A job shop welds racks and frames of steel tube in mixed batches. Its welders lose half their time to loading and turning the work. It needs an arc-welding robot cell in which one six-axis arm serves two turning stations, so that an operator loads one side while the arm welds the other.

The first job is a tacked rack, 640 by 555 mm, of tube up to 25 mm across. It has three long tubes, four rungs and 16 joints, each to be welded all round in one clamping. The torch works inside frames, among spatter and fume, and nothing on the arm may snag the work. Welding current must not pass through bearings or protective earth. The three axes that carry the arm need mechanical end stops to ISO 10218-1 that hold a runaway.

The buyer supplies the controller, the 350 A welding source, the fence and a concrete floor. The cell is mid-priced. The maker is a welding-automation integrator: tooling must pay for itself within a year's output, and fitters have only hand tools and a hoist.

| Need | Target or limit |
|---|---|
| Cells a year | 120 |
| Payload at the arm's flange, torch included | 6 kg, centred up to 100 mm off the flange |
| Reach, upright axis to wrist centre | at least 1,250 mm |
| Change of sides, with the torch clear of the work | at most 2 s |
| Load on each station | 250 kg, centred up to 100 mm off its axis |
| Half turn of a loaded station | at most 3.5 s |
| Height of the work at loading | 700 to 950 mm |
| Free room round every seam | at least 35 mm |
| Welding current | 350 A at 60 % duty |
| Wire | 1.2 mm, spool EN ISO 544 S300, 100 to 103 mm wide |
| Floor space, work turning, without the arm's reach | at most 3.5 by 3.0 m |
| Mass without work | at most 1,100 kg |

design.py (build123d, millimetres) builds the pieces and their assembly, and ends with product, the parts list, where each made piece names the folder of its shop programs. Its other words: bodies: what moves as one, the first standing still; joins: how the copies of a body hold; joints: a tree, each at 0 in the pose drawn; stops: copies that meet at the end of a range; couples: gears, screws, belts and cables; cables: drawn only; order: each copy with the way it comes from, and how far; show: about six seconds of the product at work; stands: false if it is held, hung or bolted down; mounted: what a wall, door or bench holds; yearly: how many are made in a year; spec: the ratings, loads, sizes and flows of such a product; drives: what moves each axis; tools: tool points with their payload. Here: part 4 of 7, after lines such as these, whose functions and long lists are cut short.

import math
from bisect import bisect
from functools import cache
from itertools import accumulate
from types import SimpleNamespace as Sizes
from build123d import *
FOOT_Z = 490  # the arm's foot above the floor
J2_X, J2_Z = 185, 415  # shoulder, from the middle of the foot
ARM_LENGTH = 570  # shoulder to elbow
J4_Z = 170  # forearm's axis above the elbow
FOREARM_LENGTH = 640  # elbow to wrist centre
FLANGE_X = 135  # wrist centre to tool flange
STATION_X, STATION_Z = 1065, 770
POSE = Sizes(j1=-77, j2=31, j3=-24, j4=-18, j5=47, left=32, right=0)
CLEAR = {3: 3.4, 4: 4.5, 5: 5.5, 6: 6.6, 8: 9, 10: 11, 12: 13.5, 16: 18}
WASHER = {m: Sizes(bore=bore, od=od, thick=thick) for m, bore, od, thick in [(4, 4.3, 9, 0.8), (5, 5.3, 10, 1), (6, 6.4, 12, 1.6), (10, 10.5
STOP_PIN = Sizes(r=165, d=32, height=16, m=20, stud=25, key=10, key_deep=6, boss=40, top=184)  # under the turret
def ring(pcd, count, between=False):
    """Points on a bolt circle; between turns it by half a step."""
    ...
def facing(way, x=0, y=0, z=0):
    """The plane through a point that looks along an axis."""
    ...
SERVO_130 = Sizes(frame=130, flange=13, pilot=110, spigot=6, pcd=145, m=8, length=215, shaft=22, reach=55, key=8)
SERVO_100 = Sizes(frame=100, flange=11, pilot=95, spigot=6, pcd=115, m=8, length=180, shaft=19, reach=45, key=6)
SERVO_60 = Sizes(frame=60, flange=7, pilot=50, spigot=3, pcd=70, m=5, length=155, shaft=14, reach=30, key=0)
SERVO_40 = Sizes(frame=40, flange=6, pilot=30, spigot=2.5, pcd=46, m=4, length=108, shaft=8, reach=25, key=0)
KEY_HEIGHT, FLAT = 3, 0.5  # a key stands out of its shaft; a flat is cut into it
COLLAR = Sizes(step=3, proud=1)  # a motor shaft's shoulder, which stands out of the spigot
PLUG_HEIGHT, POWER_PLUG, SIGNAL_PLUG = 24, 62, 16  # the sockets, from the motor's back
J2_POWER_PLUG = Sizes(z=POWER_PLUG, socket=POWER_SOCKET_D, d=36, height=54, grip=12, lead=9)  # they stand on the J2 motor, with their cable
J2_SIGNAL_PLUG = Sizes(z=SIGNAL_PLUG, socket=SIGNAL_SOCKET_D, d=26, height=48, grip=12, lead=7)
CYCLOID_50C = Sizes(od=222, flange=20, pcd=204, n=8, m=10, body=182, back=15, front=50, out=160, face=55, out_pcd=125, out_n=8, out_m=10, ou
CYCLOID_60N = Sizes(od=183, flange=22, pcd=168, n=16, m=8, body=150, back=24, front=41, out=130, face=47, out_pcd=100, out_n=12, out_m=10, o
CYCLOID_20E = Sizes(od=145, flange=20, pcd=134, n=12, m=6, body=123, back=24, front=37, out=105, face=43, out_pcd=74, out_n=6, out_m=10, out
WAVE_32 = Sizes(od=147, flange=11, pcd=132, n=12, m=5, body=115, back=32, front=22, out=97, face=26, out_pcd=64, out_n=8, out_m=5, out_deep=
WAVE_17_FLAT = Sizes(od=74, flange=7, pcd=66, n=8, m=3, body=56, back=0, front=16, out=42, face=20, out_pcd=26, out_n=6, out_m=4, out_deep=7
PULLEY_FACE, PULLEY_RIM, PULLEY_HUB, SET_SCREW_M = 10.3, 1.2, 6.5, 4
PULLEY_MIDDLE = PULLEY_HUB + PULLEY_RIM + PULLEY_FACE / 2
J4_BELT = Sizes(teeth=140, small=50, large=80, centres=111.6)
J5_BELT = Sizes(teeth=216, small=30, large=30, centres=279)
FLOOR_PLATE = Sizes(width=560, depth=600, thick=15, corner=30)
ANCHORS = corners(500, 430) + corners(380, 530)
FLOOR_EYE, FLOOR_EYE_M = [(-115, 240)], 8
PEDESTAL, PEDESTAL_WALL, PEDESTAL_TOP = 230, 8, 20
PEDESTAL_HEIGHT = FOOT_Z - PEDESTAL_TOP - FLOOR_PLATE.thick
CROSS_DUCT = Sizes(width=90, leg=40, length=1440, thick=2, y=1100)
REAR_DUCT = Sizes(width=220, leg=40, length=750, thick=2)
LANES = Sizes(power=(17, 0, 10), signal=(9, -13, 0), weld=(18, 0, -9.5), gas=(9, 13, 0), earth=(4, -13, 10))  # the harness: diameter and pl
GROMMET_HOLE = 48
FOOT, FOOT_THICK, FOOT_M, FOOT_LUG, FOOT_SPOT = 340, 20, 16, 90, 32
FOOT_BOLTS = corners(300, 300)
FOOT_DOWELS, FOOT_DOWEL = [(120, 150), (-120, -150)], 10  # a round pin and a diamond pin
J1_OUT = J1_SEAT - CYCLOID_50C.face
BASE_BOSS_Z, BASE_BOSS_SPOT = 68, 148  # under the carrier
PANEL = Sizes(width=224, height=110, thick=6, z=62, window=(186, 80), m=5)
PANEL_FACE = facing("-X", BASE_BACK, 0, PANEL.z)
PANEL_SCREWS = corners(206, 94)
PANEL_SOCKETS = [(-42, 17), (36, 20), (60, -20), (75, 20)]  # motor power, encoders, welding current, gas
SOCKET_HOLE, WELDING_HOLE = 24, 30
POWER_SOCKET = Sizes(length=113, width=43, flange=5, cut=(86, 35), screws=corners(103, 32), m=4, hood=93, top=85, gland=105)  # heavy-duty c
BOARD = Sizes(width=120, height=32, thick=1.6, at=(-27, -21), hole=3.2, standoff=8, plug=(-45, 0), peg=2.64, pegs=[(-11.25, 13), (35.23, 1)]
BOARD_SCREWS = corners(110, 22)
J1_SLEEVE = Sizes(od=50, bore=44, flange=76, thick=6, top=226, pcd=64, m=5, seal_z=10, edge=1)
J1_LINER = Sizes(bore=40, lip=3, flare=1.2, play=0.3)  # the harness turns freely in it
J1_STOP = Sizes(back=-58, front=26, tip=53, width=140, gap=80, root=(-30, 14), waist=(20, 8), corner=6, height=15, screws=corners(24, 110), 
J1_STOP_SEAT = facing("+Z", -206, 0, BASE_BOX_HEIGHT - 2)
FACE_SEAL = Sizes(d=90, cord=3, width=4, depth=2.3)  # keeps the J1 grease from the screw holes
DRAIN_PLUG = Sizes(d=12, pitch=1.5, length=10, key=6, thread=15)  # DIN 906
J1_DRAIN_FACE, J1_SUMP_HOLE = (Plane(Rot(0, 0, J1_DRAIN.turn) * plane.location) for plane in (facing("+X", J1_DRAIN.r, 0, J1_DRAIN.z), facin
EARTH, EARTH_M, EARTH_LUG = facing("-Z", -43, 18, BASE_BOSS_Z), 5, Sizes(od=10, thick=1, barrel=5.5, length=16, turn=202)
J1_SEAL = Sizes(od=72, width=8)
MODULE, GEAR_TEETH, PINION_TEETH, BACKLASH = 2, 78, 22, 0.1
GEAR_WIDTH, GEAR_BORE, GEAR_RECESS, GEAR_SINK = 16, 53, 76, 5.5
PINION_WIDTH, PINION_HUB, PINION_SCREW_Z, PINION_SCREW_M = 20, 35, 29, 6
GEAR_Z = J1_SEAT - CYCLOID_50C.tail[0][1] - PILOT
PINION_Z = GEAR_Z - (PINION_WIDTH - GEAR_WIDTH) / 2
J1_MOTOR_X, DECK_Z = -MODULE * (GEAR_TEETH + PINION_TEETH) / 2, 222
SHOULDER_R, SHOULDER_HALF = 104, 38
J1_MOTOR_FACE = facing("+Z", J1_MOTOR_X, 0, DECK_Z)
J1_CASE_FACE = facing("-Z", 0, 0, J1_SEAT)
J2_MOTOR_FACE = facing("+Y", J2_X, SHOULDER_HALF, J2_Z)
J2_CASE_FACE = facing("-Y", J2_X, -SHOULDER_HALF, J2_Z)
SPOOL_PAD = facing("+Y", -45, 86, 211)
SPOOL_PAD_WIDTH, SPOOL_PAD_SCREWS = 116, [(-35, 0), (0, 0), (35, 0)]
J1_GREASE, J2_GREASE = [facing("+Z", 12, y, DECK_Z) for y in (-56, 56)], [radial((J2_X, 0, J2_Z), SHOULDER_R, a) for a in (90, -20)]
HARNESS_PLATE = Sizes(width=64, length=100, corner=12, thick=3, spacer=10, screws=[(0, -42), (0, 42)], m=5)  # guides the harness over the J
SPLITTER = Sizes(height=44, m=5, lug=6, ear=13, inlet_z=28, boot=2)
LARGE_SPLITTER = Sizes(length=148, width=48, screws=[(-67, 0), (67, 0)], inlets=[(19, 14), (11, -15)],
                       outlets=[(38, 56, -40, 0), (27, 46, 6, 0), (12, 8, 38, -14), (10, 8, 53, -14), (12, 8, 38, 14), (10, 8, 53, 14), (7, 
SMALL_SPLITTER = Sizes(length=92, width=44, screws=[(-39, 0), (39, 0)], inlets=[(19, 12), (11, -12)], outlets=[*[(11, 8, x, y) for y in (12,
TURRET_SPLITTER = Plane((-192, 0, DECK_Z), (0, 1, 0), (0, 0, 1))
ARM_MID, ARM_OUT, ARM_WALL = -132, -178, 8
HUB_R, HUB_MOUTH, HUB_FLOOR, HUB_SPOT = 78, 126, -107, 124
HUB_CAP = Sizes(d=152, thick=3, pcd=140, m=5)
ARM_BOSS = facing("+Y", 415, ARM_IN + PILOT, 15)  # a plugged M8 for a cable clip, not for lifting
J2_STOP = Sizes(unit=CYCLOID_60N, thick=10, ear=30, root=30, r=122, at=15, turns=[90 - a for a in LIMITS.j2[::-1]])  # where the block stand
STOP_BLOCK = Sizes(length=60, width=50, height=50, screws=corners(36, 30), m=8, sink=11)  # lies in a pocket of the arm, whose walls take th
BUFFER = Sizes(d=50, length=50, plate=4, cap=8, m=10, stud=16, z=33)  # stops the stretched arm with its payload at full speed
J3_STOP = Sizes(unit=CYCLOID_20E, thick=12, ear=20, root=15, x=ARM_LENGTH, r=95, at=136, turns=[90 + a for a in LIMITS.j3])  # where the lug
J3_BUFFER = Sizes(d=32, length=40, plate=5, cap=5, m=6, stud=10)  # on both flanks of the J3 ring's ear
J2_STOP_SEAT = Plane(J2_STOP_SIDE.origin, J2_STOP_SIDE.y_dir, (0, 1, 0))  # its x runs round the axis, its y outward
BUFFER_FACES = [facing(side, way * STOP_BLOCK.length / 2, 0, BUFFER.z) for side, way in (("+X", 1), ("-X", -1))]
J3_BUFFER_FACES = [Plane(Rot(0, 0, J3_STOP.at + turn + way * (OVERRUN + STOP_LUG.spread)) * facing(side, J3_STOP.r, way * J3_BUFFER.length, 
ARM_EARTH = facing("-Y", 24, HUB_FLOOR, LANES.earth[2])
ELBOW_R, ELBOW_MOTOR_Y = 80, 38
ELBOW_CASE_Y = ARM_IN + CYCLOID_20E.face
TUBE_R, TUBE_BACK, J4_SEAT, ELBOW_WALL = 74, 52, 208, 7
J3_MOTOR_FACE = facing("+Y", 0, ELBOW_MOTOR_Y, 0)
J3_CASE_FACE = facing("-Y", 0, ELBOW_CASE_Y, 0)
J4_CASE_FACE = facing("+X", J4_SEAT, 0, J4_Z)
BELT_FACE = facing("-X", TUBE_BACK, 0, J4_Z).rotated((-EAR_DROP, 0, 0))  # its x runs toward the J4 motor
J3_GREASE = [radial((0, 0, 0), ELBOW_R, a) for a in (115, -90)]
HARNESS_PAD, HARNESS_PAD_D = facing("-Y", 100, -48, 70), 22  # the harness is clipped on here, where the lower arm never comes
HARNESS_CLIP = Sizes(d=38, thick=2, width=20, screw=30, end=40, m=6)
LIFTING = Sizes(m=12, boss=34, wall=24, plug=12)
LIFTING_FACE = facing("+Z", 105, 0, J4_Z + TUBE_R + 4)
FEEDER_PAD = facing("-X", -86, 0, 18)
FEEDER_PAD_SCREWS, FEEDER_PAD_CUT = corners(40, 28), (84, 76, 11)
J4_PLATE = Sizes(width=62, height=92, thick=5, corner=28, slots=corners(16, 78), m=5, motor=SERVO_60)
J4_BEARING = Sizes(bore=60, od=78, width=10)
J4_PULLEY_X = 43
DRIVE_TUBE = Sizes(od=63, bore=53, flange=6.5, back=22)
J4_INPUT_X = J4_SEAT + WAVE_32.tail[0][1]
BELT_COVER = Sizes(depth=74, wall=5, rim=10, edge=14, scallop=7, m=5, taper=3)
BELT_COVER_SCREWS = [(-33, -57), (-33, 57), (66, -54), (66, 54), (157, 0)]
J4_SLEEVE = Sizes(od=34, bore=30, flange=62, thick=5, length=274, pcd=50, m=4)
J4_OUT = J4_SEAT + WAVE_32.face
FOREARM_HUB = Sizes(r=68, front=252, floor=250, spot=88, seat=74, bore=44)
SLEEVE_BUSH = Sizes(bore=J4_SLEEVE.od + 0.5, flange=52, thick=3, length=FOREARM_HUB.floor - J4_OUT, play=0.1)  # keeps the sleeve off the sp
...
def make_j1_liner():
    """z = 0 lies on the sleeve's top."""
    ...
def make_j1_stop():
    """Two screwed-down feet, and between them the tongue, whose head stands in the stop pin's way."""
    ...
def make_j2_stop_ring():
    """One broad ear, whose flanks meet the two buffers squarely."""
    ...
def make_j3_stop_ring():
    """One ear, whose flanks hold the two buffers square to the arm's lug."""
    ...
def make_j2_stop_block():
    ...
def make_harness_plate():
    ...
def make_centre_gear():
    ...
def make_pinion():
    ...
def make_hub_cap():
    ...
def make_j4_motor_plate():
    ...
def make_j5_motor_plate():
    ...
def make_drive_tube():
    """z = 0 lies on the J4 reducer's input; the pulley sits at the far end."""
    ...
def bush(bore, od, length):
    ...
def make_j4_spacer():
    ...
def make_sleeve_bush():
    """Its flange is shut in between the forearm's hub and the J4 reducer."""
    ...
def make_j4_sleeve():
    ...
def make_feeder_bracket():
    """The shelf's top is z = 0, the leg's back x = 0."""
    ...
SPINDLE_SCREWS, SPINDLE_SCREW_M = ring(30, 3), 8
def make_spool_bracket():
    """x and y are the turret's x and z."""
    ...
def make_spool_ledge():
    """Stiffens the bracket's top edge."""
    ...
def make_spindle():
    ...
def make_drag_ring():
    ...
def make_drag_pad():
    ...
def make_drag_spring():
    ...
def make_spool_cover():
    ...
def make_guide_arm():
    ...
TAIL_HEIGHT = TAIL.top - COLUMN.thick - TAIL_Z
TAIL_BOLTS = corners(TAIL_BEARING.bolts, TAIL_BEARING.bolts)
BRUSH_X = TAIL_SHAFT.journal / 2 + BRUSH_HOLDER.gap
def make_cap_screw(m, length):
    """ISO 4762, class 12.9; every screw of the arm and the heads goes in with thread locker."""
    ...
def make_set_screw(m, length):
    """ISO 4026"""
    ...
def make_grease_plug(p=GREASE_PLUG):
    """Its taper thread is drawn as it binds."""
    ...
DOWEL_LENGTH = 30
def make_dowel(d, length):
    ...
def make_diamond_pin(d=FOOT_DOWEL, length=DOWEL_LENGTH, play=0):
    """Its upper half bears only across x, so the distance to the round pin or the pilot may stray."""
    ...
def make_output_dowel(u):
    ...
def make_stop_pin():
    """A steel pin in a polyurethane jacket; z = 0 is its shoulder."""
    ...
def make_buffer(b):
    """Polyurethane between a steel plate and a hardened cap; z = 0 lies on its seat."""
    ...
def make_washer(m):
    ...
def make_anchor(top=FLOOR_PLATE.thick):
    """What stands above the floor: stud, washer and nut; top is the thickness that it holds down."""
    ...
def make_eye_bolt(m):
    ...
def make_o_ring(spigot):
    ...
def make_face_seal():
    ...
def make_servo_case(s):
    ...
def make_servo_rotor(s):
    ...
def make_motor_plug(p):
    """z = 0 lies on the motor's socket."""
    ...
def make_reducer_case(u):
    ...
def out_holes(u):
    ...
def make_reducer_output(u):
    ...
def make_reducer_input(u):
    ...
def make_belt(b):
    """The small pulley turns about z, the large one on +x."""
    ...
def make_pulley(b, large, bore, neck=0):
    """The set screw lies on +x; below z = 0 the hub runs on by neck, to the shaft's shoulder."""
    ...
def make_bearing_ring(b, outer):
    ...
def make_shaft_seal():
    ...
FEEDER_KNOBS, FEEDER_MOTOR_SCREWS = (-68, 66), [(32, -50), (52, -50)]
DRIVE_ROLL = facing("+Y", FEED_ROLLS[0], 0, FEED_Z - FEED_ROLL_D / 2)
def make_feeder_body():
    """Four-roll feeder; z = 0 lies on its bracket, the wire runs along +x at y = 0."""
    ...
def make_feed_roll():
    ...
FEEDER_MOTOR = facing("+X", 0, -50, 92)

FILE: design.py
def make_feeder_motor():
    with BuildPart() as motor:
        turned([(0, -72), (22, -72), (26, -66), (26, 10), (0, 10)], FEEDER_MOTOR)
        block(10, 60, -72, -22, 42, 122)  # worm gear case
        drilled(facing("+Y", y=-22), 5, 10, FEEDER_MOTOR_SCREWS)
    return motor.part


def make_feeder_knob():
    with BuildPart() as knob:
        turned([(3, 0), (9, 0), (9, 24), (11, 26), (11, 38), (9, 40), (0, 40), (0, 22), (3, 22)])
    return knob.part


def make_spool():
    s = SPOOL
    with BuildPart() as spool:
        turned([(s.bore / 2, 0), (s.d / 2, 0), (s.d / 2, s.wall), (s.core / 2, s.wall), (s.core / 2, s.width - s.wall), (s.d / 2, s.width - s.wall), (s.d / 2, s.width), (s.bore / 2, s.width)])
        for x, y in ring((s.core + s.bore) / 2 + 12, 6):
            rod(XY, 44, s.wall, s.width, [(x, y)], CUT)
        rod(XY, s.drive, 0, s.drive_deep, DRIVE_HOLE, CUT)
    return spool.part


def make_wire_coil():
    s = SPOOL
    with BuildPart() as coil:
        turned([(s.core / 2, s.wall), (s.coil / 2, s.wall), (s.coil / 2, s.width - s.wall), (s.core / 2, s.width - s.wall)])
    return coil.part


def make_splitter(size):
    s, length = SPLITTER, size.length - 2 * SPLITTER.ear
    with BuildPart() as splitter:
        prism(oblong(size.length, size.width, 5), 0, s.lug)
        prism(oblong(length, size.width, 2), s.lug, s.height)
        rod(XY, CLEAR[s.m], 0, s.lug, size.screws, CUT)
        for d, y in size.inlets:
            rod(facing("-X", -length / 2, y, s.inlet_z), d, -2, s.boot)
        for d, height, x, y in size.outlets:
            rod(XY.offset(s.height), d, 0, height, [(x, y)])
    return splitter.part


SOCKET_OUT, SOCKET_IN = 42, 22


def make_power_socket():
    """With its insert, its hood, the two locking levers and the cable's gland; the panel lies from z = 0 to its thickness."""
    p, t = POWER_SOCKET, PANEL.thick
    with BuildPart() as socket:
        prism(oblong(p.cut[0] - 2, p.cut[1] - 1, 2), -SOCKET_IN, t)
        prism(oblong(p.length, p.width, 4), t, t + p.flange)
        prism(oblong(p.hood, p.width, 5), t + p.flange, p.top)
        prism(oblong(p.hood - 30, p.width + 10, 3), t + 22, t + 40)
        turned([(0, p.top), (17, p.top), (17, p.gland - 6), (12, p.gland), (0, p.gland)])
        rod(XY, CLEAR[p.m], t, t + p.flange, p.screws, CUT)
    return socket.part


def make_panel_socket(hole):
    """With its plug; the panel lies from z = 0 to its thickness."""
    r, t = hole / 2, PANEL.thick
    with BuildPart() as socket:
        turned([(0, -SOCKET_IN), (r - 0.1, -SOCKET_IN), (r - 0.1, t), (r + 4, t), (r + 4, t + 3), (r + 1, t + 3), (r + 1, t + 8), (r + 3, t + 8), (r + 3, t + 24), (r - 1, t + 26), (r - 2, SOCKET_OUT), (0, SOCKET_OUT)])
    return socket.part


def make_return_socket():
    with BuildPart() as socket:
        add(make_panel_socket(WELDING_HOLE))
        drilled(facing("-Z", z=-SOCKET_IN), RETURN_BOLT.m, RETURN_BOLT.length)
    return socket.part


def make_return_lug():
    g = RETURN_LUG
    with BuildPart() as lug:
        prism(oblong(g.length - g.crimp + 1, g.barrel, 0, (g.length - g.crimp + 1) / 2), 0, g.thick)
        rod(XY, g.od, 0, g.thick)
        rod(facing("+X", z=g.barrel / 2), g.barrel, g.length - g.crimp, g.length)
        rod(XY, RETURN_BOLT.m + 0.5, 0, g.thick, mode=CUT)
    return lug.part


def make_return_bolt():
    b = RETURN_BOLT
    with BuildPart() as bolt:
        turned([(0, -b.length), (b.m / 2 - 0.6, -b.length), (b.m / 2, 0.6 - b.length), (b.m / 2, 0), (b.flange / 2, 0), (b.flange / 2, b.edge), (b.flats / 2 - 1, 2 * b.edge), (0, 2 * b.edge)])
        with BuildSketch():
            RegularPolygon(b.flats / 2, 6, major_radius=False)
        extrude(amount=b.head)
    return bolt.part


def make_socket_nut(hole):
    with BuildPart() as nut:
        with BuildSketch():
            RegularPolygon(hole / 2 + 2, 6, major_radius=False)
            Circle(hole / 2 - 0.1, mode=CUT)
        extrude(amount=-4)
    return nut.part


def make_standoff():
    with BuildPart() as post:
        with BuildSketch():
            RegularPolygon(2.75, 6, major_radius=False)
        extrude(amount=BOARD.standoff)
        rod(XY, 3, -PANEL.thick, 0)
        rod(XY, 3, 2, BOARD.standoff, mode=CUT)
    return post.part


def make_grommet(hole, sheet, bore):
    with BuildPart() as grommet:
        turned([(bore / 2, -2), (hole / 2 + 2, -2), (hole / 2 + 2, 0), (hole / 2, 0), (hole / 2, sheet), (hole / 2 + 4, sheet), (hole / 2 + 3, sheet + 3), (bore / 2, sheet + 3)])
    return grommet.part


def make_harness_grommet(sheet):
    """Slit to each hole, so that a lead is laid in from the side; squeezed into its hole, it grips them all."""
    with BuildPart() as grommet:
        add(make_grommet(GROMMET_HOLE + 0.6, sheet, 0))
        for d, x, y in vars(LANES).values():
            rod(XY, d, -2, sheet + 3, [(x, y)], CUT)
    return grommet.part


def make_duct_grommet():
    """Edge trim round the rear duct's mouth."""
    sheet = REAR_DUCT.thick
    with BuildPart() as grommet:
        prism(duct_mouth(0.3), 0, sheet)
        for z in (-2, sheet):
            prism(duct_mouth(4), z, z + 2)
        prism(duct_mouth(-2), -2, sheet + 2, mode=CUT)
    return grommet.part


def make_earth_lug(e=EARTH_LUG, m=EARTH_M):
    with BuildPart() as lug:
        prism(oblong(e.length / 2, e.barrel - 1, 0, e.length / 4), 0, e.thick)
        rod(XY, e.od, 0, e.thick)
        rod(facing("+X", z=e.barrel / 2), e.barrel, e.length / 2 - 1, e.length)
        rod(XY, m + 0.3, 0, e.thick, mode=CUT)
    return lug.part


def make_clip(c):
    """What it holds runs along y, above x = 0."""
    loop = facing("+Y", z=c.d / 2 + c.thick)
    with BuildPart() as clip:
        block(0, c.end, -c.width / 2, c.width / 2, 0, 2 * c.thick)
        rod(loop, c.d + 2 * c.thick, -c.width / 2, c.width / 2)
        rod(loop, c.d, -c.width / 2, c.width / 2, mode=CUT)
        rod(XY, c.m + 0.4, 0, 2 * c.thick, [(c.screw, 0)], CUT)
    return clip.part


SOCKET_INSERTS = [facing(side, way * (TUBE / 2 - TUBE_WALL), 0, -SOCKET_SCREW.inset) for side, way in (("+X", 1), ("-X", -1))]


def make_bed_socket():
    """Plugs the rail's rear end."""
    inner = TUBE - 2 * TUBE_WALL
    with BuildPart() as socket:
        prism(oblong(inner, inner, TUBE_WALL), -25, 0)
        prism(oblong(TUBE, TUBE - 2, 2 * TUBE_WALL), 0, 5)
        rod(XY, 22, 5, 22, [(-BED_SOCKET_X, 0), (BED_SOCKET_X, 0)])
        for plane in SOCKET_INSERTS:
            drilled(plane, SOCKET_SCREW.m, 10)
    return socket.part


def make_tread_plate():
    """Notched round the column's foot."""
    t, f = TREAD, COLUMN_FOOT
    across, along = int(BED_WIDTH / t.pitch), int((t.back - BED_FRONT) / t.pitch)
    lozenge = outline([(t.length / 2, 0), (0, t.width / 2), (-t.length / 2, 0), (0, -t.width / 2)])
    marks = [Location((x, y), 45 if (i + j) % 2 else -45) * lozenge for i in range(across) for j in range(along)
             for x, y in [((i - (across - 1) / 2) * t.pitch, BED_FRONT + (j + 0.8) * t.pitch)] if abs(x) > f.width / 2 + 16 or y > f.y + f.depth / 2 + 16]
    with BuildPart() as plate:
        block(3 - BED_WIDTH / 2, BED_WIDTH / 2 - 3, BED_FRONT + 3, t.back, 0, t.thick)
        block(-f.width / 2 - f.gap, f.width / 2 + f.gap, BED_FRONT, f.y + f.depth / 2 + f.gap, 0, t.thick, CUT)
        extrude([XY.offset(t.thick) * mark for mark in marks], t.height, clean=False)
    return plate.part


def make_tail_housing():
    b = TAIL_BEARING
    with BuildPart() as housing:
        prism(oblong(b.side, b.side, 16), 0, b.flange)
        turned([(0, b.flange), (b.hub / 2, b.flange), (b.hub / 2 - 5, b.height), (0, b.height)])
        turned([(0, 0), (b.ring / 2 + 0.1, 0), (b.ring / 2 + 0.1, 15.9), (b.ring / 2 + 6.1, 15.9), (b.ring / 2 + 6.1, 28.1), (b.ring / 2 + 0.1, 28.1), (b.ring / 2 + 0.1, b.height), (0, b.height)], mode=CUT)
        rod(XY, b.hole, 0, b.flange, TAIL_BOLTS, CUT)
    return housing.part


TAIL_SET_SCREWS = [Plane(Rot(0, 0, turn) * facing("+X", TAIL_SHAFT.journal / 2, 0, TAIL_BEARING.screw_z).location) for turn in TAIL_BEARING.screw_turns]


def make_tail_ring():
    b, r = TAIL_BEARING, TAIL_SHAFT.journal / 2
    with BuildPart() as inner:
        turned([(r, b.inner[0]), (b.ring / 2, b.inner[0]), (b.ring / 2, 16), (b.ring / 2 + 6, 16), (b.ring / 2 + 6, 28), (b.ring / 2, 28), (b.ring / 2, b.inner[1]), (r, b.inner[1])])
        for plane in TAIL_SET_SCREWS:
            rod(plane, b.screw_m, -2, 10, mode=CUT)
    return inner.part


LUG_LENGTH = 36


def make_cable_lug():
    with BuildPart() as lug:
        prism(oblong(BRUSH_HOLDER.fork - 0.4, 30, 2), 0, 10)
        rod(facing("+Y", z=5), 10, 0, LUG_LENGTH)
        rod(XY, BRUSH.stem, 0, 10, mode=CUT)
    return lug.part


CLAMP_REACH = FIXTURE.locator - FIXTURE.clamp
WORK_TOP = WORK_Z + WORK.d / 2 - TUBE / 2 - FIXTURE.thick  # above the fixture plate


def make_toggle_clamp():
    """Shut, past its dead centre; the bar points to +x."""
    with BuildPart() as clamp:
        prism(oblong(48, 54, 5), 0, 3)
        rod(XY, CLEAR[LOCATOR.m], 0, 3, CLAMP_SCREWS, CUT)
        prism(outline([(-24, 2), (24, 2), (24, 44), (14, 68), (2, 68), (-4, 34), (-24, 26)], 3), -8, 8, Plane.XZ)
        prism(outline([(0, 56), (CLAMP_REACH + 14, 56), (CLAMP_REACH + 14, 70), (20, 72), (0, 88), (-12, 82)], 2), -6, 6, Plane.XZ)  # bar
        prism(outline([(-22, 20), (-12, 20), (-22, 78), (-32, 76)], 2), -4, 4, Plane.XZ)  # link
        prism(outline([(6, 76), (6, 90), (-110, 86), (-110, 76), (-40, 70)], 2), -5, 5, Plane.XZ)  # handle
        rod(Plane.XZ, 8, -10, 10, [(9, 61), (-2, 82), (-26, 77), (-17, 22)])
        rod(XY, 8, WORK_TOP + CLAMP_PAD.height, 88, [(CLAMP_REACH, 0)])
        rod(XY, 15, 70, 77, [(CLAMP_REACH, 0)])
    return clamp.part


def make_clamp_grip():
    with BuildPart() as grip:
        prism(outline([(-58, 69), (-58, 92), (-140, 93), (-150, 88), (-150, 76), (-140, 71)], 4), -9, 9, Plane.XZ)
        add(make_toggle_clamp(), mode=CUT)
    return grip.part


def make_clamp_pad():
    """The spindle's swivel foot; copper plate keeps spatter from sticking."""
    p = CLAMP_PAD
    with BuildPart() as pad:
        turned([(0, -p.squeeze), (p.d / 2, -p.squeeze), (p.d / 2, p.height / 2), (p.d / 2 - 3, p.height), (0, p.height)])
    return pad.part


def make_workpiece():
    """A tacked rack of tube, as it lies in the fixture."""
    w, xs = WORK, [FIXTURE_X[0] + FIXTURE.locator, 0, FIXTURE_X[2] - FIXTURE.locator]
    with BuildPart() as work:
        rod(Plane.XZ, w.d, -w.length / 2, w.length / 2, [(x, 0) for x in xs])
        rod(Plane.YZ, w.d - 3, xs[0], xs[2], [(y, 0) for y in RUNG_Y])
        rod(Plane.XZ, w.d - 2 * w.wall, -w.length / 2, w.length / 2, [(x, 0) for x in xs], CUT)
    return work.part


# ================================================================ where the links stand
def on(plane, z=0, turn=0):
    return plane.location * Pos(0, 0, z) * Rot(0, 0, turn)


def flipped(plane, z=0, turn=0):
    return on(plane, z, turn) * Rot(180, 0, 0)


BASE = Pos(0, 0, FOOT_Z) * Rot(0, 0, -90)
TURRET = BASE * Rot(0, 0, POSE.j1)
ARM = TURRET * Pos(J2_X, 0, J2_Z) * Rot(0, POSE.j2 - 90, 0)
ELBOW = ARM * Pos(ARM_LENGTH, 0, 0) * Rot(0, 90 + POSE.j3, 0)
FOREARM = ELBOW * Pos(0, 0, J4_Z) * Rot(POSE.j4, 0, 0)
WRIST = FOREARM * Pos(FOREARM_LENGTH, 0, 0) * Rot(0, POSE.j5, 0)
STATIONS = [Pos(-STATION_X, 0, 0), Pos(STATION_X, 0, 0)]
FRAMES = [s * Pos(0, 0, STATION_Z) * Rot(0, a, 0) for s, a in zip(STATIONS, (POSE.left, POSE.right))]

J1_UNIT = TURRET * on(J1_CASE_FACE)
J2_UNIT = TURRET * on(J2_CASE_FACE)
J3_UNIT = ELBOW * on(J3_CASE_FACE)
J4_UNIT = ELBOW * on(J4_CASE_FACE)
J5_UNIT = FOREARM * flipped(J5_CASE_FACE, WAVE_17_FLAT.flange)
J6_UNIT = WRIST * on(J6_CASE_FACE)
J1_OUTPUT = BASE * on(J1_CASE_FACE)
J2_OUTPUT = ARM * on(facing("-Y", y=-SHOULDER_HALF))
J3_OUTPUT = ARM * on(facing("-Y", ARM_LENGTH, ELBOW_CASE_Y))
J4_OUTPUT = FOREARM * on(facing("+X", J4_SEAT))
J5_OUTPUT = WRIST * on(facing("+Y", y=-CHEEK_SEAT - WAVE_17_FLAT.flange))
J1_MOTOR = TURRET * flipped(J1_MOTOR_FACE, 0, 180)
J2_MOTOR = TURRET * flipped(J2_MOTOR_FACE, 0, -90)
J3_MOTOR = ELBOW * flipped(J3_MOTOR_FACE, 0, 180)
J4_MOTOR = ELBOW * on(J4_MOTOR_FACE)
J5_MOTOR = FOREARM * on(J5_MOTOR_FACE)
PINION = TURRET * Pos(J1_MOTOR_X, 0, PINION_Z) * Rot(0, 0, 180 / PINION_TEETH)
J1_ROTOR = PINION * Pos(0, 0, DECK_Z - PINION_Z) * Rot(180, 0, 0)
GEAR = TURRET * Pos(0, 0, GEAR_Z)
J4_DRIVE = J4_MOTOR * Pos(0, 0, TUBE_BACK - J4_PULLEY_X) * Rot(0, 0, 180)  # the motor's pulley, with x toward the other
J5_DRIVE = J5_MOTOR * Pos(0, 0, -CHEEK_SEAT - J5_PULLEY_Y) * Rot(0, 0, -J5_SLOPE)
J4_DRIVEN, J5_DRIVEN = J4_DRIVE * Pos(J4_BELT.centres, 0, 0), J5_DRIVE * Pos(J5_BELT.centres, 0, 0)
J4_TUBE = J4_DRIVEN * Pos(0, 0, J4_PULLEY_X - J4_INPUT_X)
J4_COVER = ELBOW * on(BELT_FACE)
HUB_CAPS = [ARM * on(facing("-Y", x, ARM_OUT)) for x, _ in ARM_HUBS]
PANEL_AT = BASE * Plane(PANEL_FACE.origin, (0, -1, 0), (-1, 0, 0)).location
BOARD_AT = PANEL_AT * Pos(*BOARD.at, -BOARD.standoff) * Rot(0, 180, 0)
CAP_AT = WRIST * on(WRIST_BACK_FACE, BRAKE.thick, 180)
TOOL = WRIST * on(facing("+X", FLANGE_X))
BRACKET_AT = ELBOW * Pos(FEEDER_PAD.origin.X, 0, FEEDER_BRACKET.top)
FEEDER = ELBOW * Pos(FEEDER_X, 0, FEEDER_BRACKET.top)
SPOOL_BACK = SPOOL_PAD.origin.Y + SPOOL_BRACKET.thick
SPINDLE_AT = TURRET * on(facing("+Y", SPOOL_X, SPOOL_BACK, SPOOL_Z))
DRAG_AT, SPOOL_FRONT = SPINDLE_AT * Pos(0, 0, SPINDLE.shoulder), SPINDLE_AT * Pos(0, 0, SPINDLE.length)
SPOOL_AT, DRAG_PAD_AT = DRAG_AT * Pos(0, 0, DRAG_RING.width), DRAG_AT * on(DRAG_HOLE, (SPINDLE.d - DRAG_RING.od) / 2)
COVER_AT = SPOOL_FRONT * Rot(0, 0, SPOOL_COVER.turn)
GUIDE_AT = SPOOL_FRONT * Pos(0, 0, SPOOL_COVER.wall + GUIDE_ARM.thick) * Rot(180, 0, 0)
CLIP_AT = GUIDE_AT * Pos(WIRE_CLIP.x, WIRE_CLIP.y, GUIDE_ARM.thick)
HARNESS_AT = TURRET * Pos(0, 0, DECK_Z + HARNESS_PLATE.spacer)
EARTH_AT = BASE * on(EARTH, 0, EARTH_LUG.turn)
ARM_EARTH_AT = ARM * on(ARM_EARTH, 0, 180)
J1_STOP_AT = BASE * on(J1_STOP_SEAT)
HARNESS_CLIP_AT = ELBOW * on(HARNESS_PAD, 0, -90) * Pos(-HARNESS_CLIP.screw, 0, 0)
LEDGE_AT = TURRET * Pos(0, SPOOL_PAD.origin.Y + SPOOL_LEDGE.width / 2, SPOOL_TOP)
ENCODER_AT = WRIST * on(facing("+X", ENCODER.x))
READER_AT = CAP_AT * Pos(0, 0, WRIST_CAP.length - WRIST_CAP.floor)
GLANDS = [CAP_AT * Pos(x, y, WRIST_CAP.length) for x, y in J6_GLANDS]
COUPLINGS = [FOREARM * on(COUPLING_FLOOR) * on(facing("+X", 0, way * COUPLING_CLIP.screw, COUPLING.d / 2 + COUPLING_CLIP.thick)) for way in (-1, 1)]
COUPLING_CLIPS = [FOREARM * on(COUPLING_FLOOR) * Pos(x, 0) * Rot(0, 0, turn) * Pos(-COUPLING_CLIP.screw, 0) for x, turn in zip(COUPLING_CLIP.at, (90, -90))]
WRIST_EARTH_AT = WRIST * on(WRIST_EARTH, 0, 180)
J2_STOP_AT = ARM * on(J2_STOP_SEAT)
J3_STOP_AT = J3_UNIT * Pos(0, 0, CYCLOID_20E.flange)
J3_BUFFERS = [J3_STOP_AT * on(face) for face in J3_BUFFER_FACES]
J2_PLUGS = [J2_MOTOR * on(facing("+X", z=p.z - SERVO_130.length), SERVO_130.frame / 2 + PLUG_HEIGHT) for p in (J2_POWER_PLUG, J2_SIGNAL_PLUG)]
REAR_DUCT_Y = CROSS_DUCT.y - (CROSS_DUCT.width + REAR_DUCT.length) / 2 - 1
REAR_DUCT_AT = Pos(0, REAR_DUCT_Y, REAR_DUCT.leg) * Rot(180, 0, 0)
SPLITTERS = [TURRET * on(TURRET_SPLITTER), ELBOW * on(ELBOW_SPLITTER)]


def along(y, z=0):
    """In a station: z runs toward the tail, y down."""
    return on(facing("+Y", 0, y, z))


def both(frames, *places):
    return [frame * place for frame in frames for place in places]


def around(frames, z, points, flip=False):
    """Screws on a pattern, with their heads at z; flip if the heads look to -z."""
    return [frame * Pos(x, y, z) * Rot(180 * flip, 0, 0) for frame in frames for x, y in points]


def dowel_at(output, u):
    """Its x points away from the axis."""
    (x, y), = out_pin(u)
    return output * Plane((x, y, u.face - u.pin.length / 2), (x, y, 0), (0, 0, 1)).location


STATION_UNITS = both(STATIONS, along(STATION_SEAT, STATION_Z))
STATION_OUTPUTS = both(FRAMES, along(STATION_SEAT))
STATION_MOTORS = both(STATION_UNITS, Pos(0, 0, -ADAPTER.length) * Rot(0, 0, 90))
DISCS = both(FRAMES, along(DISC_Y))
HEAD_WALLS = both(STATIONS, along(HEAD_BACK - HEAD_WALL, STATION_Z))
HOODS = both(STATIONS, Pos(0, HOOD.front, HEAD_Z))
SHOULDERS = both(STATIONS, Pos(0, SHOULDER.y, COLUMN.top))
COLUMNS = both(STATIONS, along(COLUMN.front, (COLUMN_Z + COLUMN.top) / 2))
ADAPTERS = both(STATION_UNITS, Rot(180, 0, 0))
HOLDERS = both(STATIONS, *[along(TAIL.front + TAIL.plate, STATION_Z) * Rot(0, 0, turn) * Pos(BRUSH_X, 0, 0) for turn in (0, 180)])
BRUSHES = both(HOLDERS, on(facing("+X", -BRUSH_HOLDER.gap, 0, BRUSH_HOLDER.width / 2), 0, 180))
LUGS = [brush * Pos(0, 0, BRUSH.total - 10) * Rot(0, 0, 180 * k + 90) for k, brush in enumerate(BRUSHES)]
TAIL_MIDDLE = TAIL.front + COLUMN.depth / 2
TAIL_FRONTS = both(STATIONS, along(TAIL.front, TAIL_Z + TAIL_HEIGHT / 2))
TAIL_BEARINGS = both(STATIONS, on(facing("-Y", 0, TAIL.front, STATION_Z), ISOLATION))
TAIL_COVERS = both(STATIONS, along(TAIL.front + COLUMN.depth, STATION_Z))
RETURN_SOCKETS = both(STATIONS, along(TAIL.front + COLUMN.depth, RETURN_Z))
RETURN_ENDS = both(RETURN_SOCKETS, on(facing("-Z", z=-SOCKET_IN)))
RETURN_LUGS = both(RETURN_ENDS, *[Pos(0, 0, k * RETURN_LUG.thick) * Rot(0, 0, side * RETURN_LUG.spread - 90) for k, side in enumerate((1, -1))])
TAIL_RINGS = both(FRAMES, on(facing("-Y", 0, TAIL.front), ISOLATION, 90))
FRAME_BACK = FRAME_FRONT + FRAME_LENGTH
TAIL_SHAFTS = both(FRAMES, along(FRAME_BACK + END_PLATE.thick))

END_BUSHES = around(both(FRAMES, along(FRAME_FRONT)), 0, DISC_SCREWS)
TAIL_BUSHES = around(TAIL_BEARINGS, TAIL_BEARING.flange, TAIL_BOLTS)
ON_BUSH, ON_WASHER = Pos(0, 0, FRAME_BUSH.thick), Pos(0, 0, FRAME_BUSH.thick + WASHER[DISC.m].thick)
RAIL_EARS = around(FRAMES, TUBE / 2, [(way * (FRAME_WIDTH - TUBE) / 2, y) for way in (1, -1) for y in RAIL_Y])
PLATES = both(FRAMES, *[Pos(x, FIXTURE_Y, TUBE / 2) * Rot(0, 0, 180 * (x > 0)) for x in FIXTURE_X])
LOCATORS = around(PLATES, FIXTURE.thick, [(FIXTURE.locator, y) for y in LOCATOR_Y])
CLAMPS = around(PLATES, FIXTURE.thick, [(FIXTURE.clamp, 0)])
RAIL_X, BED_MIDDLE, TUBE_Z = (BED_WIDTH - TUBE) / 2, (BED_FRONT + BED_BACK) / 2, TAB.thick + TUBE / 2
INNER_RAILS = [s * Pos(way * RAIL_X, 0, TUBE_Z) for s, way in zip(STATIONS, (1, -1))]
SOCKET_SCREWS = [rail * on(facing(way, y=BED_BACK - SOCKET_SCREW.inset), TUBE / 2) for rail, way in zip(INNER_RAILS, ("+X", "-X"))]
RAIL_GROMMETS = [rail * on(facing(way, y=DUCT_Y), TUBE / 2 - TUBE_WALL) for rail, way in zip(INNER_RAILS, ("-X", "+X"))]


def copies(piece, places):
    return [place * piece for place in places]


if __name__ == "__main__":
    assembly = Compound(children=[
        Location() * make_floor_plate(),  # Floor plate-1
        Pos(0, 0, FLOOR_PLATE.thick + PEDESTAL_HEIGHT / 2) * Rot(90, 0, 0) * make_pedestal_tube(),  # Pedestal tube-1
        BASE * Pos(0, 0, -PEDESTAL_TOP) * make_pedestal_top(),  # Pedestal top-1
        *copies(make_anchor(), spots(XY, ANCHORS)),  # Anchor
        Pos(*FLOOR_EYE[0], FLOOR_PLATE.thick) * make_eye_bolt(FLOOR_EYE_M),  # Floor eye-1
        Pos(0, CROSS_DUCT.y, CROSS_DUCT.leg) * Rot(180, 0, 90) * make_cross_duct(),  # Cross duct-1
        REAR_DUCT_AT * make_rear_duct(),  # Rear duct-1
        REAR_DUCT_AT * make_duct_grommet(),  # Duct grommet-1
        BASE * make_base(),  # Base-1
        *copies(make_cap_screw(16, 40), around([BASE], FOOT_THICK, FOOT_BOLTS)),  # Foot bolt
        BASE * Pos(*FOOT_DOWELS[0], -DOWEL_LENGTH / 2) * make_dowel(FOOT_DOWEL, DOWEL_LENGTH),  # Foot dowel-1
        BASE * Plane((*FOOT_DOWELS[1], -DOWEL_LENGTH / 2), FOOT_DOWELS[0], (0, 0, 1)).location * make_diamond_pin(),  # Foot diamond pin-1
        PANEL_AT * make_connector_plate(),  # Connector plate-1
        *copies(make_cap_screw(5, 12), around([PANEL_AT], PANEL.thick, PANEL_SCREWS)),  # Connector plate screw
        PANEL_AT * Pos(*PANEL_SOCKETS[0]) * make_power_socket(),  # Power socket-1
        *copies(make_cap_screw(4, 10), around([PANEL_AT], PANEL.thick + POWER_SOCKET.flange, POWER_SCREWS)),  # Power socket screw
        PANEL_AT * Pos(*PANEL_SOCKETS[1]) * make_panel_socket(SOCKET_HOLE),  # Signal socket-1
        PANEL_AT * Pos(*PANEL_SOCKETS[2]) * make_panel_socket(WELDING_HOLE),  # Welding socket-1
        PANEL_AT * Pos(*PANEL_SOCKETS[3]) * make_panel_socket(SOCKET_HOLE),  # Gas socket-1
        *copies(make_socket_nut(SOCKET_HOLE), around([PANEL_AT], 0, PANEL_SOCKETS[1::2])),  # Socket nut
        PANEL_AT * Pos(*PANEL_SOCKETS[2]) * make_socket_nut(WELDING_HOLE),  # Welding socket nut-1
        *copies(make_standoff(), around([PANEL_AT], 0, BOARD_POSTS, True)),  # Standoff
        BOARD_AT * make_battery_board(),  # Battery board-1
        *copies(make_cap_screw(3, 6), around([BOARD_AT], BOARD.thick, BOARD_SCREWS)),  # Board screw
        BASE * Pos(0, 0, BASE_BOSS_Z) * make_j1_sleeve(),  # J1 sleeve-1
        *copies(make_cap_screw(5, 16), around([BASE], BASE_BOSS_Z - J1_SLEEVE.thick, ring(J1_SLEEVE.pcd, 4), True)),  # J1 sleeve screw
        BASE * Pos(0, 0, BASE_BOSS_Z + J1_SLEEVE.seal_z) * make_o_ring(J1_SLEEVE.od),  # J1 sleeve seal-1
        BASE * Pos(0, 0, J1_SLEEVE.top) * make_j1_liner(),  # J1 liner-1
        J1_STOP_AT * make_j1_stop(),  # J1 stop-1
        *copies(make_cap_screw(8, 16), around([J1_STOP_AT], J1_STOP.height - J1_STOP.sink, J1_STOP.screws)),  # J1 stop screw
        BASE * Pos(0, 0, J1_OUT - FACE_SEAL.depth + FACE_SEAL.cord / 2) * make_face_seal(),  # J1 face seal-1
        BASE * on(J1_DRAIN_FACE, -0.5) * make_grease_plug(DRAIN_PLUG),  # J1 drain plug-1
        EARTH_AT * make_earth_lug(),  # Earth lug-1
        EARTH_AT * Pos(0, 0, EARTH_LUG.thick) * make_cap_screw(5, 8),  # Earth screw-1
        TURRET * make_turret(),  # Turret-1
        J1_UNIT * Pos(STOP_PIN.r, 0, 0) * make_stop_pin(),  # J1 stop pin-1
        J1_UNIT * make_reducer_case(CYCLOID_50C),  # J1 reducer case-1
        J1_OUTPUT * make_reducer_output(CYCLOID_50C),  # J1 reducer output-1
        dowel_at(J1_OUTPUT, CYCLOID_50C) * make_output_dowel(CYCLOID_50C),  # J1 dowel-1
        J1_UNIT * make_reducer_input(CYCLOID_50C),  # J1 reducer input-1
        J1_UNIT * Pos(0, 0, -CYCLOID_50C.back / 2) * make_o_ring(CYCLOID_50C.body),  # J1 reducer seal-1
        *copies(make_cap_screw(10, 35), around([J1_UNIT], CYCLOID_50C.flange, ring(CYCLOID_50C.pcd, CYCLOID_50C.n, True))),  # J1 case screw
        *copies(make_cap_screw(10, 35), around([BASE], BASE_BOSS_Z, out_holes(CYCLOID_50C), True)),  # J1 output screw
        GEAR * make_centre_gear(),  # Centre gear-1
        *copies(make_cap_screw(5, 16), around([GEAR], GEAR_WIDTH - GEAR_SINK, ring(CYCLOID_50C.in_pcd, 6))),  # Centre gear screw
        PINION * make_pinion(),  # Pinion-1
        PINION * on(facing("-X", z=PINION_SCREW_Z), SERVO_130.shaft / 2 + 6) * make_set_screw(6, 6),  # Pinion set screw-1
        J1_MOTOR * make_servo_case(SERVO_130),  # J1 motor-1
        J1_ROTOR * make_servo_rotor(SERVO_130),  # J1 motor rotor-1
        J1_MOTOR * Pos(0, 0, SERVO_130.spigot / 2) * make_o_ring(SERVO_130.pilot),  # J1 motor seal-1
        *copies(make_cap_screw(8, 25), around([J1_MOTOR], -SERVO_130.flange, ring(SERVO_130.pcd, 4, True), True)),  # J1 motor screw
        TURRET * Pos(0, 0, DECK_Z - J1_SEAL.width) * make_shaft_seal(),  # J1 shaft seal-1
        *copies(make_grease_plug(), [TURRET * on(plane, -0.5) for plane in J1_GREASE + J2_GREASE]),  # Turret grease plug
        *copies(bush(5.3, 10, HARNESS_PLATE.spacer), around([TURRET], DECK_Z, HARNESS_PLATE.screws)),  # Harness spacer
        HARNESS_AT * make_harness_plate(),  # Harness plate-1
        *copies(make_cap_screw(5, 20), around([HARNESS_AT], HARNESS_PLATE.thick, HARNESS_PLATE.screws)),  # Harness plate screw
        HARNESS_AT * make_grommet(GROMMET_HOLE + 0.6, HARNESS_PLATE.thick, J1_LINER.bore),  # Harness grommet-1
        J2_UNIT * make_reducer_case(CYCLOID_60N),  # J2 reducer case-1
        J2_OUTPUT * make_reducer_output(CYCLOID_60N),  # J2 reducer output-1
        dowel_at(J2_OUTPUT, CYCLOID_60N) * make_output_dowel(CYCLOID_60N),  # J2 dowel-1
        J2_MOTOR * Pos(0, 0, 2 * SHOULDER_HALF) * make_reducer_input(CYCLOID_60N),  # J2 reducer input-1
        J2_UNIT * Pos(0, 0, -CYCLOID_60N.back / 2) * make_o_ring(CYCLOID_60N.body),  # J2 reducer seal-1
        J2_UNIT * Pos(0, 0, CYCLOID_60N.flange) * make_j2_stop_ring(),  # J2 stop ring-1
        *copies(make_cap_screw(8, 45), around([J2_UNIT], CYCLOID_60N.flange + J2_STOP.thick, ring(CYCLOID_60N.pcd, CYCLOID_60N.n, True))),  # J2 case screw
        J2_MOTOR * make_servo_case(SERVO_130),  # J2 motor-1
        J2_MOTOR * make_servo_rotor(SERVO_130),  # J2 motor rotor-1
        J2_MOTOR * Pos(0, 0, SERVO_130.spigot / 2) * make_o_ring(SERVO_130.pilot),  # J2 motor seal-1
        *copies(make_cap_screw(8, 25), around([J2_MOTOR], -SERVO_130.flange, ring(SERVO_130.pcd, 4, True), True)),  # J2 motor screw
        J2_PLUGS[0] * make_motor_plug(J2_POWER_PLUG),  # J2 power plug-1
        J2_PLUGS[1] * make_motor_plug(J2_SIGNAL_PLUG),  # J2 signal plug-1
        SPLITTERS[0] * make_splitter(LARGE_SPLITTER),  # Turret splitter-1
        *copies(make_cap_screw(5, 12), around(SPLITTERS[:1], SPLITTER.lug, LARGE_SPLITTER.screws)),  # Turret splitter screw
        TURRET * on(Plane.XZ, -SPOOL_BACK) * make_spool_bracket(),  # Spool bracket-1
        LEDGE_AT * make_spool_ledge(),  # Spool ledge-1
        LEDGE_AT * Pos(*SPOOL_LEDGE.peg_at[0]) * make_dowel(SPOOL_LEDGE.peg, SPOOL_LEDGE.peg_length),  # Ledge peg-1
        *copies(make_cap_screw(8, 20), around([TURRET * on(SPOOL_PAD)], SPOOL_BRACKET.thick, SPOOL_PAD_SCREWS)),  # Spool bracket screw
        SPINDLE_AT * make_spindle(),  # Spindle-1
        *copies(make_cap_screw(8, 20), around([SPINDLE_AT], -SPOOL_BRACKET.thick, SPINDLE_SCREWS, True)),  # Spindle screw
        SPOOL_FRONT * Pos(SPINDLE_PIN.r, 0, -SPINDLE_PIN.deep) * make_dowel(SPINDLE_PIN.d, SPINDLE_PIN.length),  # Spindle pin-1
        SPOOL_AT * make_spool(),  # Spool-1
        SPOOL_AT * make_wire_coil(),  # Wire coil-1
        DRAG_AT * make_drag_ring(),  # Drag ring-1
        SPOOL_AT * Pos(*DRIVE_HOLE[0], -DRIVE_PIN.deep) * make_dowel(DRIVE_PIN.d, DRIVE_PIN.length),  # Drive pin-1
        DRAG_PAD_AT * make_drag_pad(),  # Drag pad-1
        DRAG_PAD_AT * Pos(0, 0, DRAG_PAD.length) * make_drag_spring(),  # Drag spring-1
        DRAG_AT * on(DRAG_HOLE) * make_set_screw(DRAG_RING.m, DRAG_RING.screw),  # Drag screw-1
        SPOOL_FRONT * Pos(0, 0, -CUSHION.thick) * bush(SPOOL.bore, CUSHION.od, CUSHION.thick),  # Spool cushion-1
        COVER_AT * make_spool_cover(),  # Spool cover-1
        GUIDE_AT * make_guide_arm(),  # Guide arm-1
        CLIP_AT * make_clip(WIRE_CLIP),  # Wire clip-1
        CLIP_AT * Pos(WIRE_CLIP.screw, 0, 2 * WIRE_CLIP.thick) * make_washer(4),  # Wire clip washer-1
        CLIP_AT * Pos(WIRE_CLIP.screw, 0, 2 * WIRE_CLIP.thick + WASHER[4].thick) * make_cap_screw(4, 8),  # Wire clip screw-1
        SPOOL_FRONT * Pos(0, 0, SPOOL_COVER.wall + GUIDE_ARM.thick) * make_cap_screw(12, 25),  # Spool screw-1
        ARM * make_lower_arm(),  # Lower arm-1
        J2_STOP_AT * make_j2_stop_block(),  # J2 stop block-1
        *copies(make_cap_screw(8, 55), around([J2_STOP_AT], STOP_BLOCK.height - STOP_BLOCK.sink, STOP_BLOCK.screws)),  # J2 stop screw
        *copies(make_buffer(BUFFER), [J2_STOP_AT * on(face) for face in BUFFER_FACES]),  # J2 buffer
        ARM_EARTH_AT * make_earth_lug(),  # Arm earth lug-1
        ARM_EARTH_AT * Pos(0, 0, EARTH_LUG.thick) * make_cap_screw(5, 10),  # Arm earth screw-1
        *copies(make_washer(10), around([J2_OUTPUT], -HUB_FLOOR - SHOULDER_HALF, out_holes(CYCLOID_60N))),  # J2 output washer
        *copies(make_cap_screw(10, 40), around([J2_OUTPUT], WASHER[10].thick - HUB_FLOOR - SHOULDER_HALF, out_holes(CYCLOID_60N))),  # J2 output screw
        *copies(make_washer(10), around([J3_OUTPUT], ELBOW_CASE_Y - HUB_FLOOR, out_holes(CYCLOID_20E))),  # J3 output washer
        *copies(make_cap_screw(10, 40), around([J3_OUTPUT], WASHER[10].thick + ELBOW_CASE_Y - HUB_FLOOR, out_holes(CYCLOID_20E))),  # J3 output screw
        *copies(make_hub_cap(), HUB_CAPS),  # Hub cap
        *copies(make_cap_screw(5, 12), around(HUB_CAPS, HUB_CAP.thick, ring(HUB_CAP.pcd, 4, True))),  # Hub cap screw
        *copies(make_harness_grommet(HUB_CAP.thick), HUB_CAPS),  # Hub grommet
        ARM * on(ARM_BOSS, -0.5) * make_set_screw(8, 6),  # Arm boss plug-1
        ELBOW * make_elbow(),  # Elbow-1
        J3_UNIT * make_reducer_case(CYCLOID_20E),  # J3 reducer case-1
        J3_OUTPUT * make_reducer_output(CYCLOID_20E),  # J3 reducer output-1
        dowel_at(J3_OUTPUT, CYCLOID_20E) * make_output_dowel(CYCLOID_20E),  # J3 dowel-1
        J3_MOTOR * Pos(0, 0, ELBOW_MOTOR_Y - ELBOW_CASE_Y) * make_reducer_input(CYCLOID_20E),  # J3 reducer input-1
        J3_UNIT * Pos(0, 0, -CYCLOID_20E.back / 2) * make_o_ring(CYCLOID_20E.body),  # J3 reducer seal-1
        J3_STOP_AT * make_j3_stop_ring(),  # J3 stop ring-1
        *copies(make_buffer(J3_BUFFER), J3_BUFFERS),  # J3 buffer
        *copies(make_cap_screw(6, 45), around([J3_UNIT], CYCLOID_20E.flange + J3_STOP.thick, ring(CYCLOID_20E.pcd, CYCLOID_20E.n, True))),  # J3 case screw
        J3_MOTOR * make_servo_case(SERVO_100),  # J3 motor-1
        J3_MOTOR * make_servo_rotor(SERVO_100),  # J3 motor rotor-1
        J3_MOTOR * Pos(0, 0, SERVO_100.spigot / 2) * make_o_ring(SERVO_100.pilot),  # J3 motor seal-1
        *copies(make_cap_screw(8, 25), around([J3_MOTOR], -SERVO_100.flange, ring(SERVO_100.pcd, 4, True), True)),  # J3 motor screw
        *copies(make_grease_plug(), [ELBOW * on(plane, -0.5) for plane in J3_GREASE]),  # Elbow grease plug
        ELBOW * on(LIFTING_FACE, -0.5) * make_set_screw(LIFTING.m, LIFTING.plug),  # Lifting plug-1
        HARNESS_CLIP_AT * make_clip(HARNESS_CLIP),  # Harness clip-1
        ELBOW * on(HARNESS_PAD, 2 * HARNESS_CLIP.thick) * make_cap_screw(6, 12),  # Harness clip screw-1
        J4_UNIT * make_reducer_case(WAVE_32),  # J4 reducer case-1
        J4_OUTPUT * make_reducer_output(WAVE_32),  # J4 reducer output-1
        dowel_at(J4_OUTPUT, WAVE_32) * make_output_dowel(WAVE_32),  # J4 dowel-1
        J4_TUBE * Pos(0, 0, J4_INPUT_X - J4_SEAT) * Rot(180, 0, 0) * make_reducer_input(WAVE_32),  # J4 reducer input-1
        *copies(make_cap_screw(5, 20), around([J4_UNIT], WAVE_32.flange, ring(WAVE_32.pcd, WAVE_32.n, True))),  # J4 case screw
        J4_TUBE * make_drive_tube(),  # Drive tube-1
        J4_COVER * make_j4_spacer(),  # J4 spacer-1
        *copies(make_cap_screw(4, 12), around([J4_TUBE], DRIVE_TUBE.flange, ring(WAVE_32.in_pcd, 6))),  # Drive tube screw
        ELBOW * on(BELT_FACE, -J4_BEARING.width) * make_bearing_ring(J4_BEARING, True),  # J4 bearing outer ring-1
        ELBOW * on(BELT_FACE, -J4_BEARING.width) * make_bearing_ring(J4_BEARING, False),  # J4 bearing inner ring-1
        J4_MOTOR * make_j4_motor_plate(),  # J4 motor plate-1
        *copies(make_cap_screw(5, 12), around([J4_MOTOR], J4_PLATE.thick, J4_PLATE.slots)),  # J4 plate screw
        J4_MOTOR * make_servo_case(SERVO_60),  # J4 motor-1
        J4_MOTOR * Rot(0, 0, 180) * make_servo_rotor(SERVO_60),  # J4 motor rotor-1
        *copies(make_cap_screw(5, 12), around([J4_MOTOR], -SERVO_60.flange, ring(SERVO_60.pcd, 4, True), True)),  # J4 motor screw
        J4_DRIVE * make_pulley(J4_BELT, False, SERVO_60.shaft, TUBE_BACK - J4_PULLEY_X - SERVO_60.spigot - COLLAR.proud),  # J4 motor pulley-1
        J4_DRIVE * on(facing("+X", z=PULLEY_HUB / 2), SERVO_60.shaft / 2 - FLAT + 5) * make_set_screw(4, 5),  # J4 motor pulley screw-1
        J4_DRIVEN * make_pulley(J4_BELT, True, J4_BEARING.bore),  # J4 input pulley-1
        J4_DRIVEN * on(facing("+X", z=PULLEY_HUB / 2), J4_BEARING.bore / 2 - FLAT + 5) * make_set_screw(4, 5),  # J4 input pulley screw-1
        J4_DRIVE * Pos(0, 0, PULLEY_MIDDLE) * make_belt(J4_BELT),  # J4 belt-1
        J4_COVER * make_belt_cover(),  # Belt cover-1
        *copies(make_cap_screw(5, 20), around([J4_COVER], BELT_COVER.rim, BELT_COVER_SCREWS)),  # Belt cover screw
        J4_COVER * on(SLEEVE_PAD) * make_j4_sleeve(),  # J4 sleeve-1
        *copies(make_cap_screw(4, 12), around([J4_COVER * on(SLEEVE_PAD)], J4_SLEEVE.thick, ring(J4_SLEEVE.pcd, 4, True))),  # J4 sleeve screw
        BRACKET_AT * make_feeder_bracket(),  # Feeder bracket-1
        *copies(make_cap_screw(6, 16), around([ELBOW * on(FEEDER_PAD)], FEEDER_BRACKET.thick, FEEDER_PAD_SCREWS)),  # Feeder bracket screw
        SPLITTERS[1] * make_splitter(SMALL_SPLITTER),  # Elbow splitter-1
        *copies(make_cap_screw(5, 12), around(SPLITTERS[1:], SPLITTER.lug, SMALL_SPLITTER.screws)),  # Elbow splitter screw
        FEEDER * make_feeder_body(),  # Feeder-1
        FEEDER * make_feeder_motor(),  # Feeder motor-1
        *copies(make_cap_screw(5, 20), around([FEEDER * on(facing("+Y"))], -8, FEEDER_MOTOR_SCREWS)),  # Feeder motor screw
        *copies(make_feeder_knob(), around([FEEDER], 142, [(x, 0) for x in FEEDER_KNOBS])),  # Feeder knob
        FEEDER * on(DRIVE_ROLL) * make_feed_roll(),  # Feed roll-1
        *copies(make_cap_screw(6, 12), around([FEEDER], FEEDER_PAD_THICK, FEEDER_SCREWS)),  # Feeder screw
        FOREARM * make_forearm(),  # Forearm-1
        FOREARM * on(facing("+X", J4_OUT + SLEEVE_BUSH.play)) * make_sleeve_bush(),  # Sleeve bush-1
        *copies(make_cap_screw(5, 25), around([J4_OUTPUT], FOREARM_HUB.floor - J4_SEAT, out_holes(WAVE_32))),  # J4 output screw
        J5_UNIT * make_reducer_case(WAVE_17_FLAT),  # J5 reducer case-1
        J5_OUTPUT * make_reducer_output(WAVE_17_FLAT),  # J5 reducer output-1
        dowel_at(J5_OUTPUT, WAVE_17_FLAT) * make_output_dowel(WAVE_17_FLAT),  # J5 dowel-1
        J5_DRIVEN * Pos(0, 0, J5_PULLEY_Y + CHEEK_SEAT + WAVE_17_FLAT.flange) * Rot(180, 0, 0) * make_reducer_input(WAVE_17_FLAT),  # J5 reducer input-1
        *copies(make_cap_screw(3, 14), around([J5_UNIT], 0, ring(WAVE_17_FLAT.pcd, WAVE_17_FLAT.n, True), True)),  # J5 case screw

        J5_MOTOR * make_j5_motor_plate(),  # J5 motor plate-1
        *copies(make_cap_screw(4, 12), around([J5_MOTOR], J5_PLATE.thick, J5_PLATE.slots)),  # J5 plate screw
        J5_MOTOR * make_servo_case(SERVO_40),  # J5 motor-1
        J5_MOTOR * Rot(0, 0, -J5_SLOPE) * make_servo_rotor(SERVO_40),  # J5 motor rotor-1
        *copies(make_cap_screw(4, 10), around([J5_MOTOR], -SERVO_40.flange, ring(SERVO_40.pcd, 4, True), True)),  # J5 motor screw
        J5_DRIVE * make_pulley(J5_BELT, False, SERVO_40.shaft, -CHEEK_SEAT - J5_PULLEY_Y - SERVO_40.spigot - COLLAR.proud),  # J5 motor pulley-1
        J5_DRIVE * on(facing("+X", z=PULLEY_HUB / 2), SERVO_40.shaft / 2 - FLAT + 5) * make_set_screw(4, 5),  # J5 motor pulley screw-1
        J5_DRIVEN * make_pulley(J5_BELT, True, WAVE_17_FLAT.tail[0][0]),  # J5 input pulley-1
        J5_DRIVEN * on(facing("+X", z=PULLEY_HUB / 2), WAVE_17_FLAT.tail[0][0] / 2 - FLAT + 5) * make_set_screw(4, 5),  # J5 input pulley screw-1
        J5_DRIVE * Pos(0, 0, PULLEY_MIDDLE) * make_belt(J5_BELT),  # J5 belt-1
        FOREARM * on(J5_BEARING_FACE, -J5_BEARING.width) * make_bearing_ring(J5_BEARING, True),  # J5 bearing outer ring-1
        FOREARM * on(J5_BEARING_FACE, -J5_BEARING.width) * make_bearing_ring(J5_BEARING, False),  # J5 bearing inner ring-1
        FOREARM * on(Plane.XZ, CHEEK_OUT) * make_far_cover(),  # Far cover-1
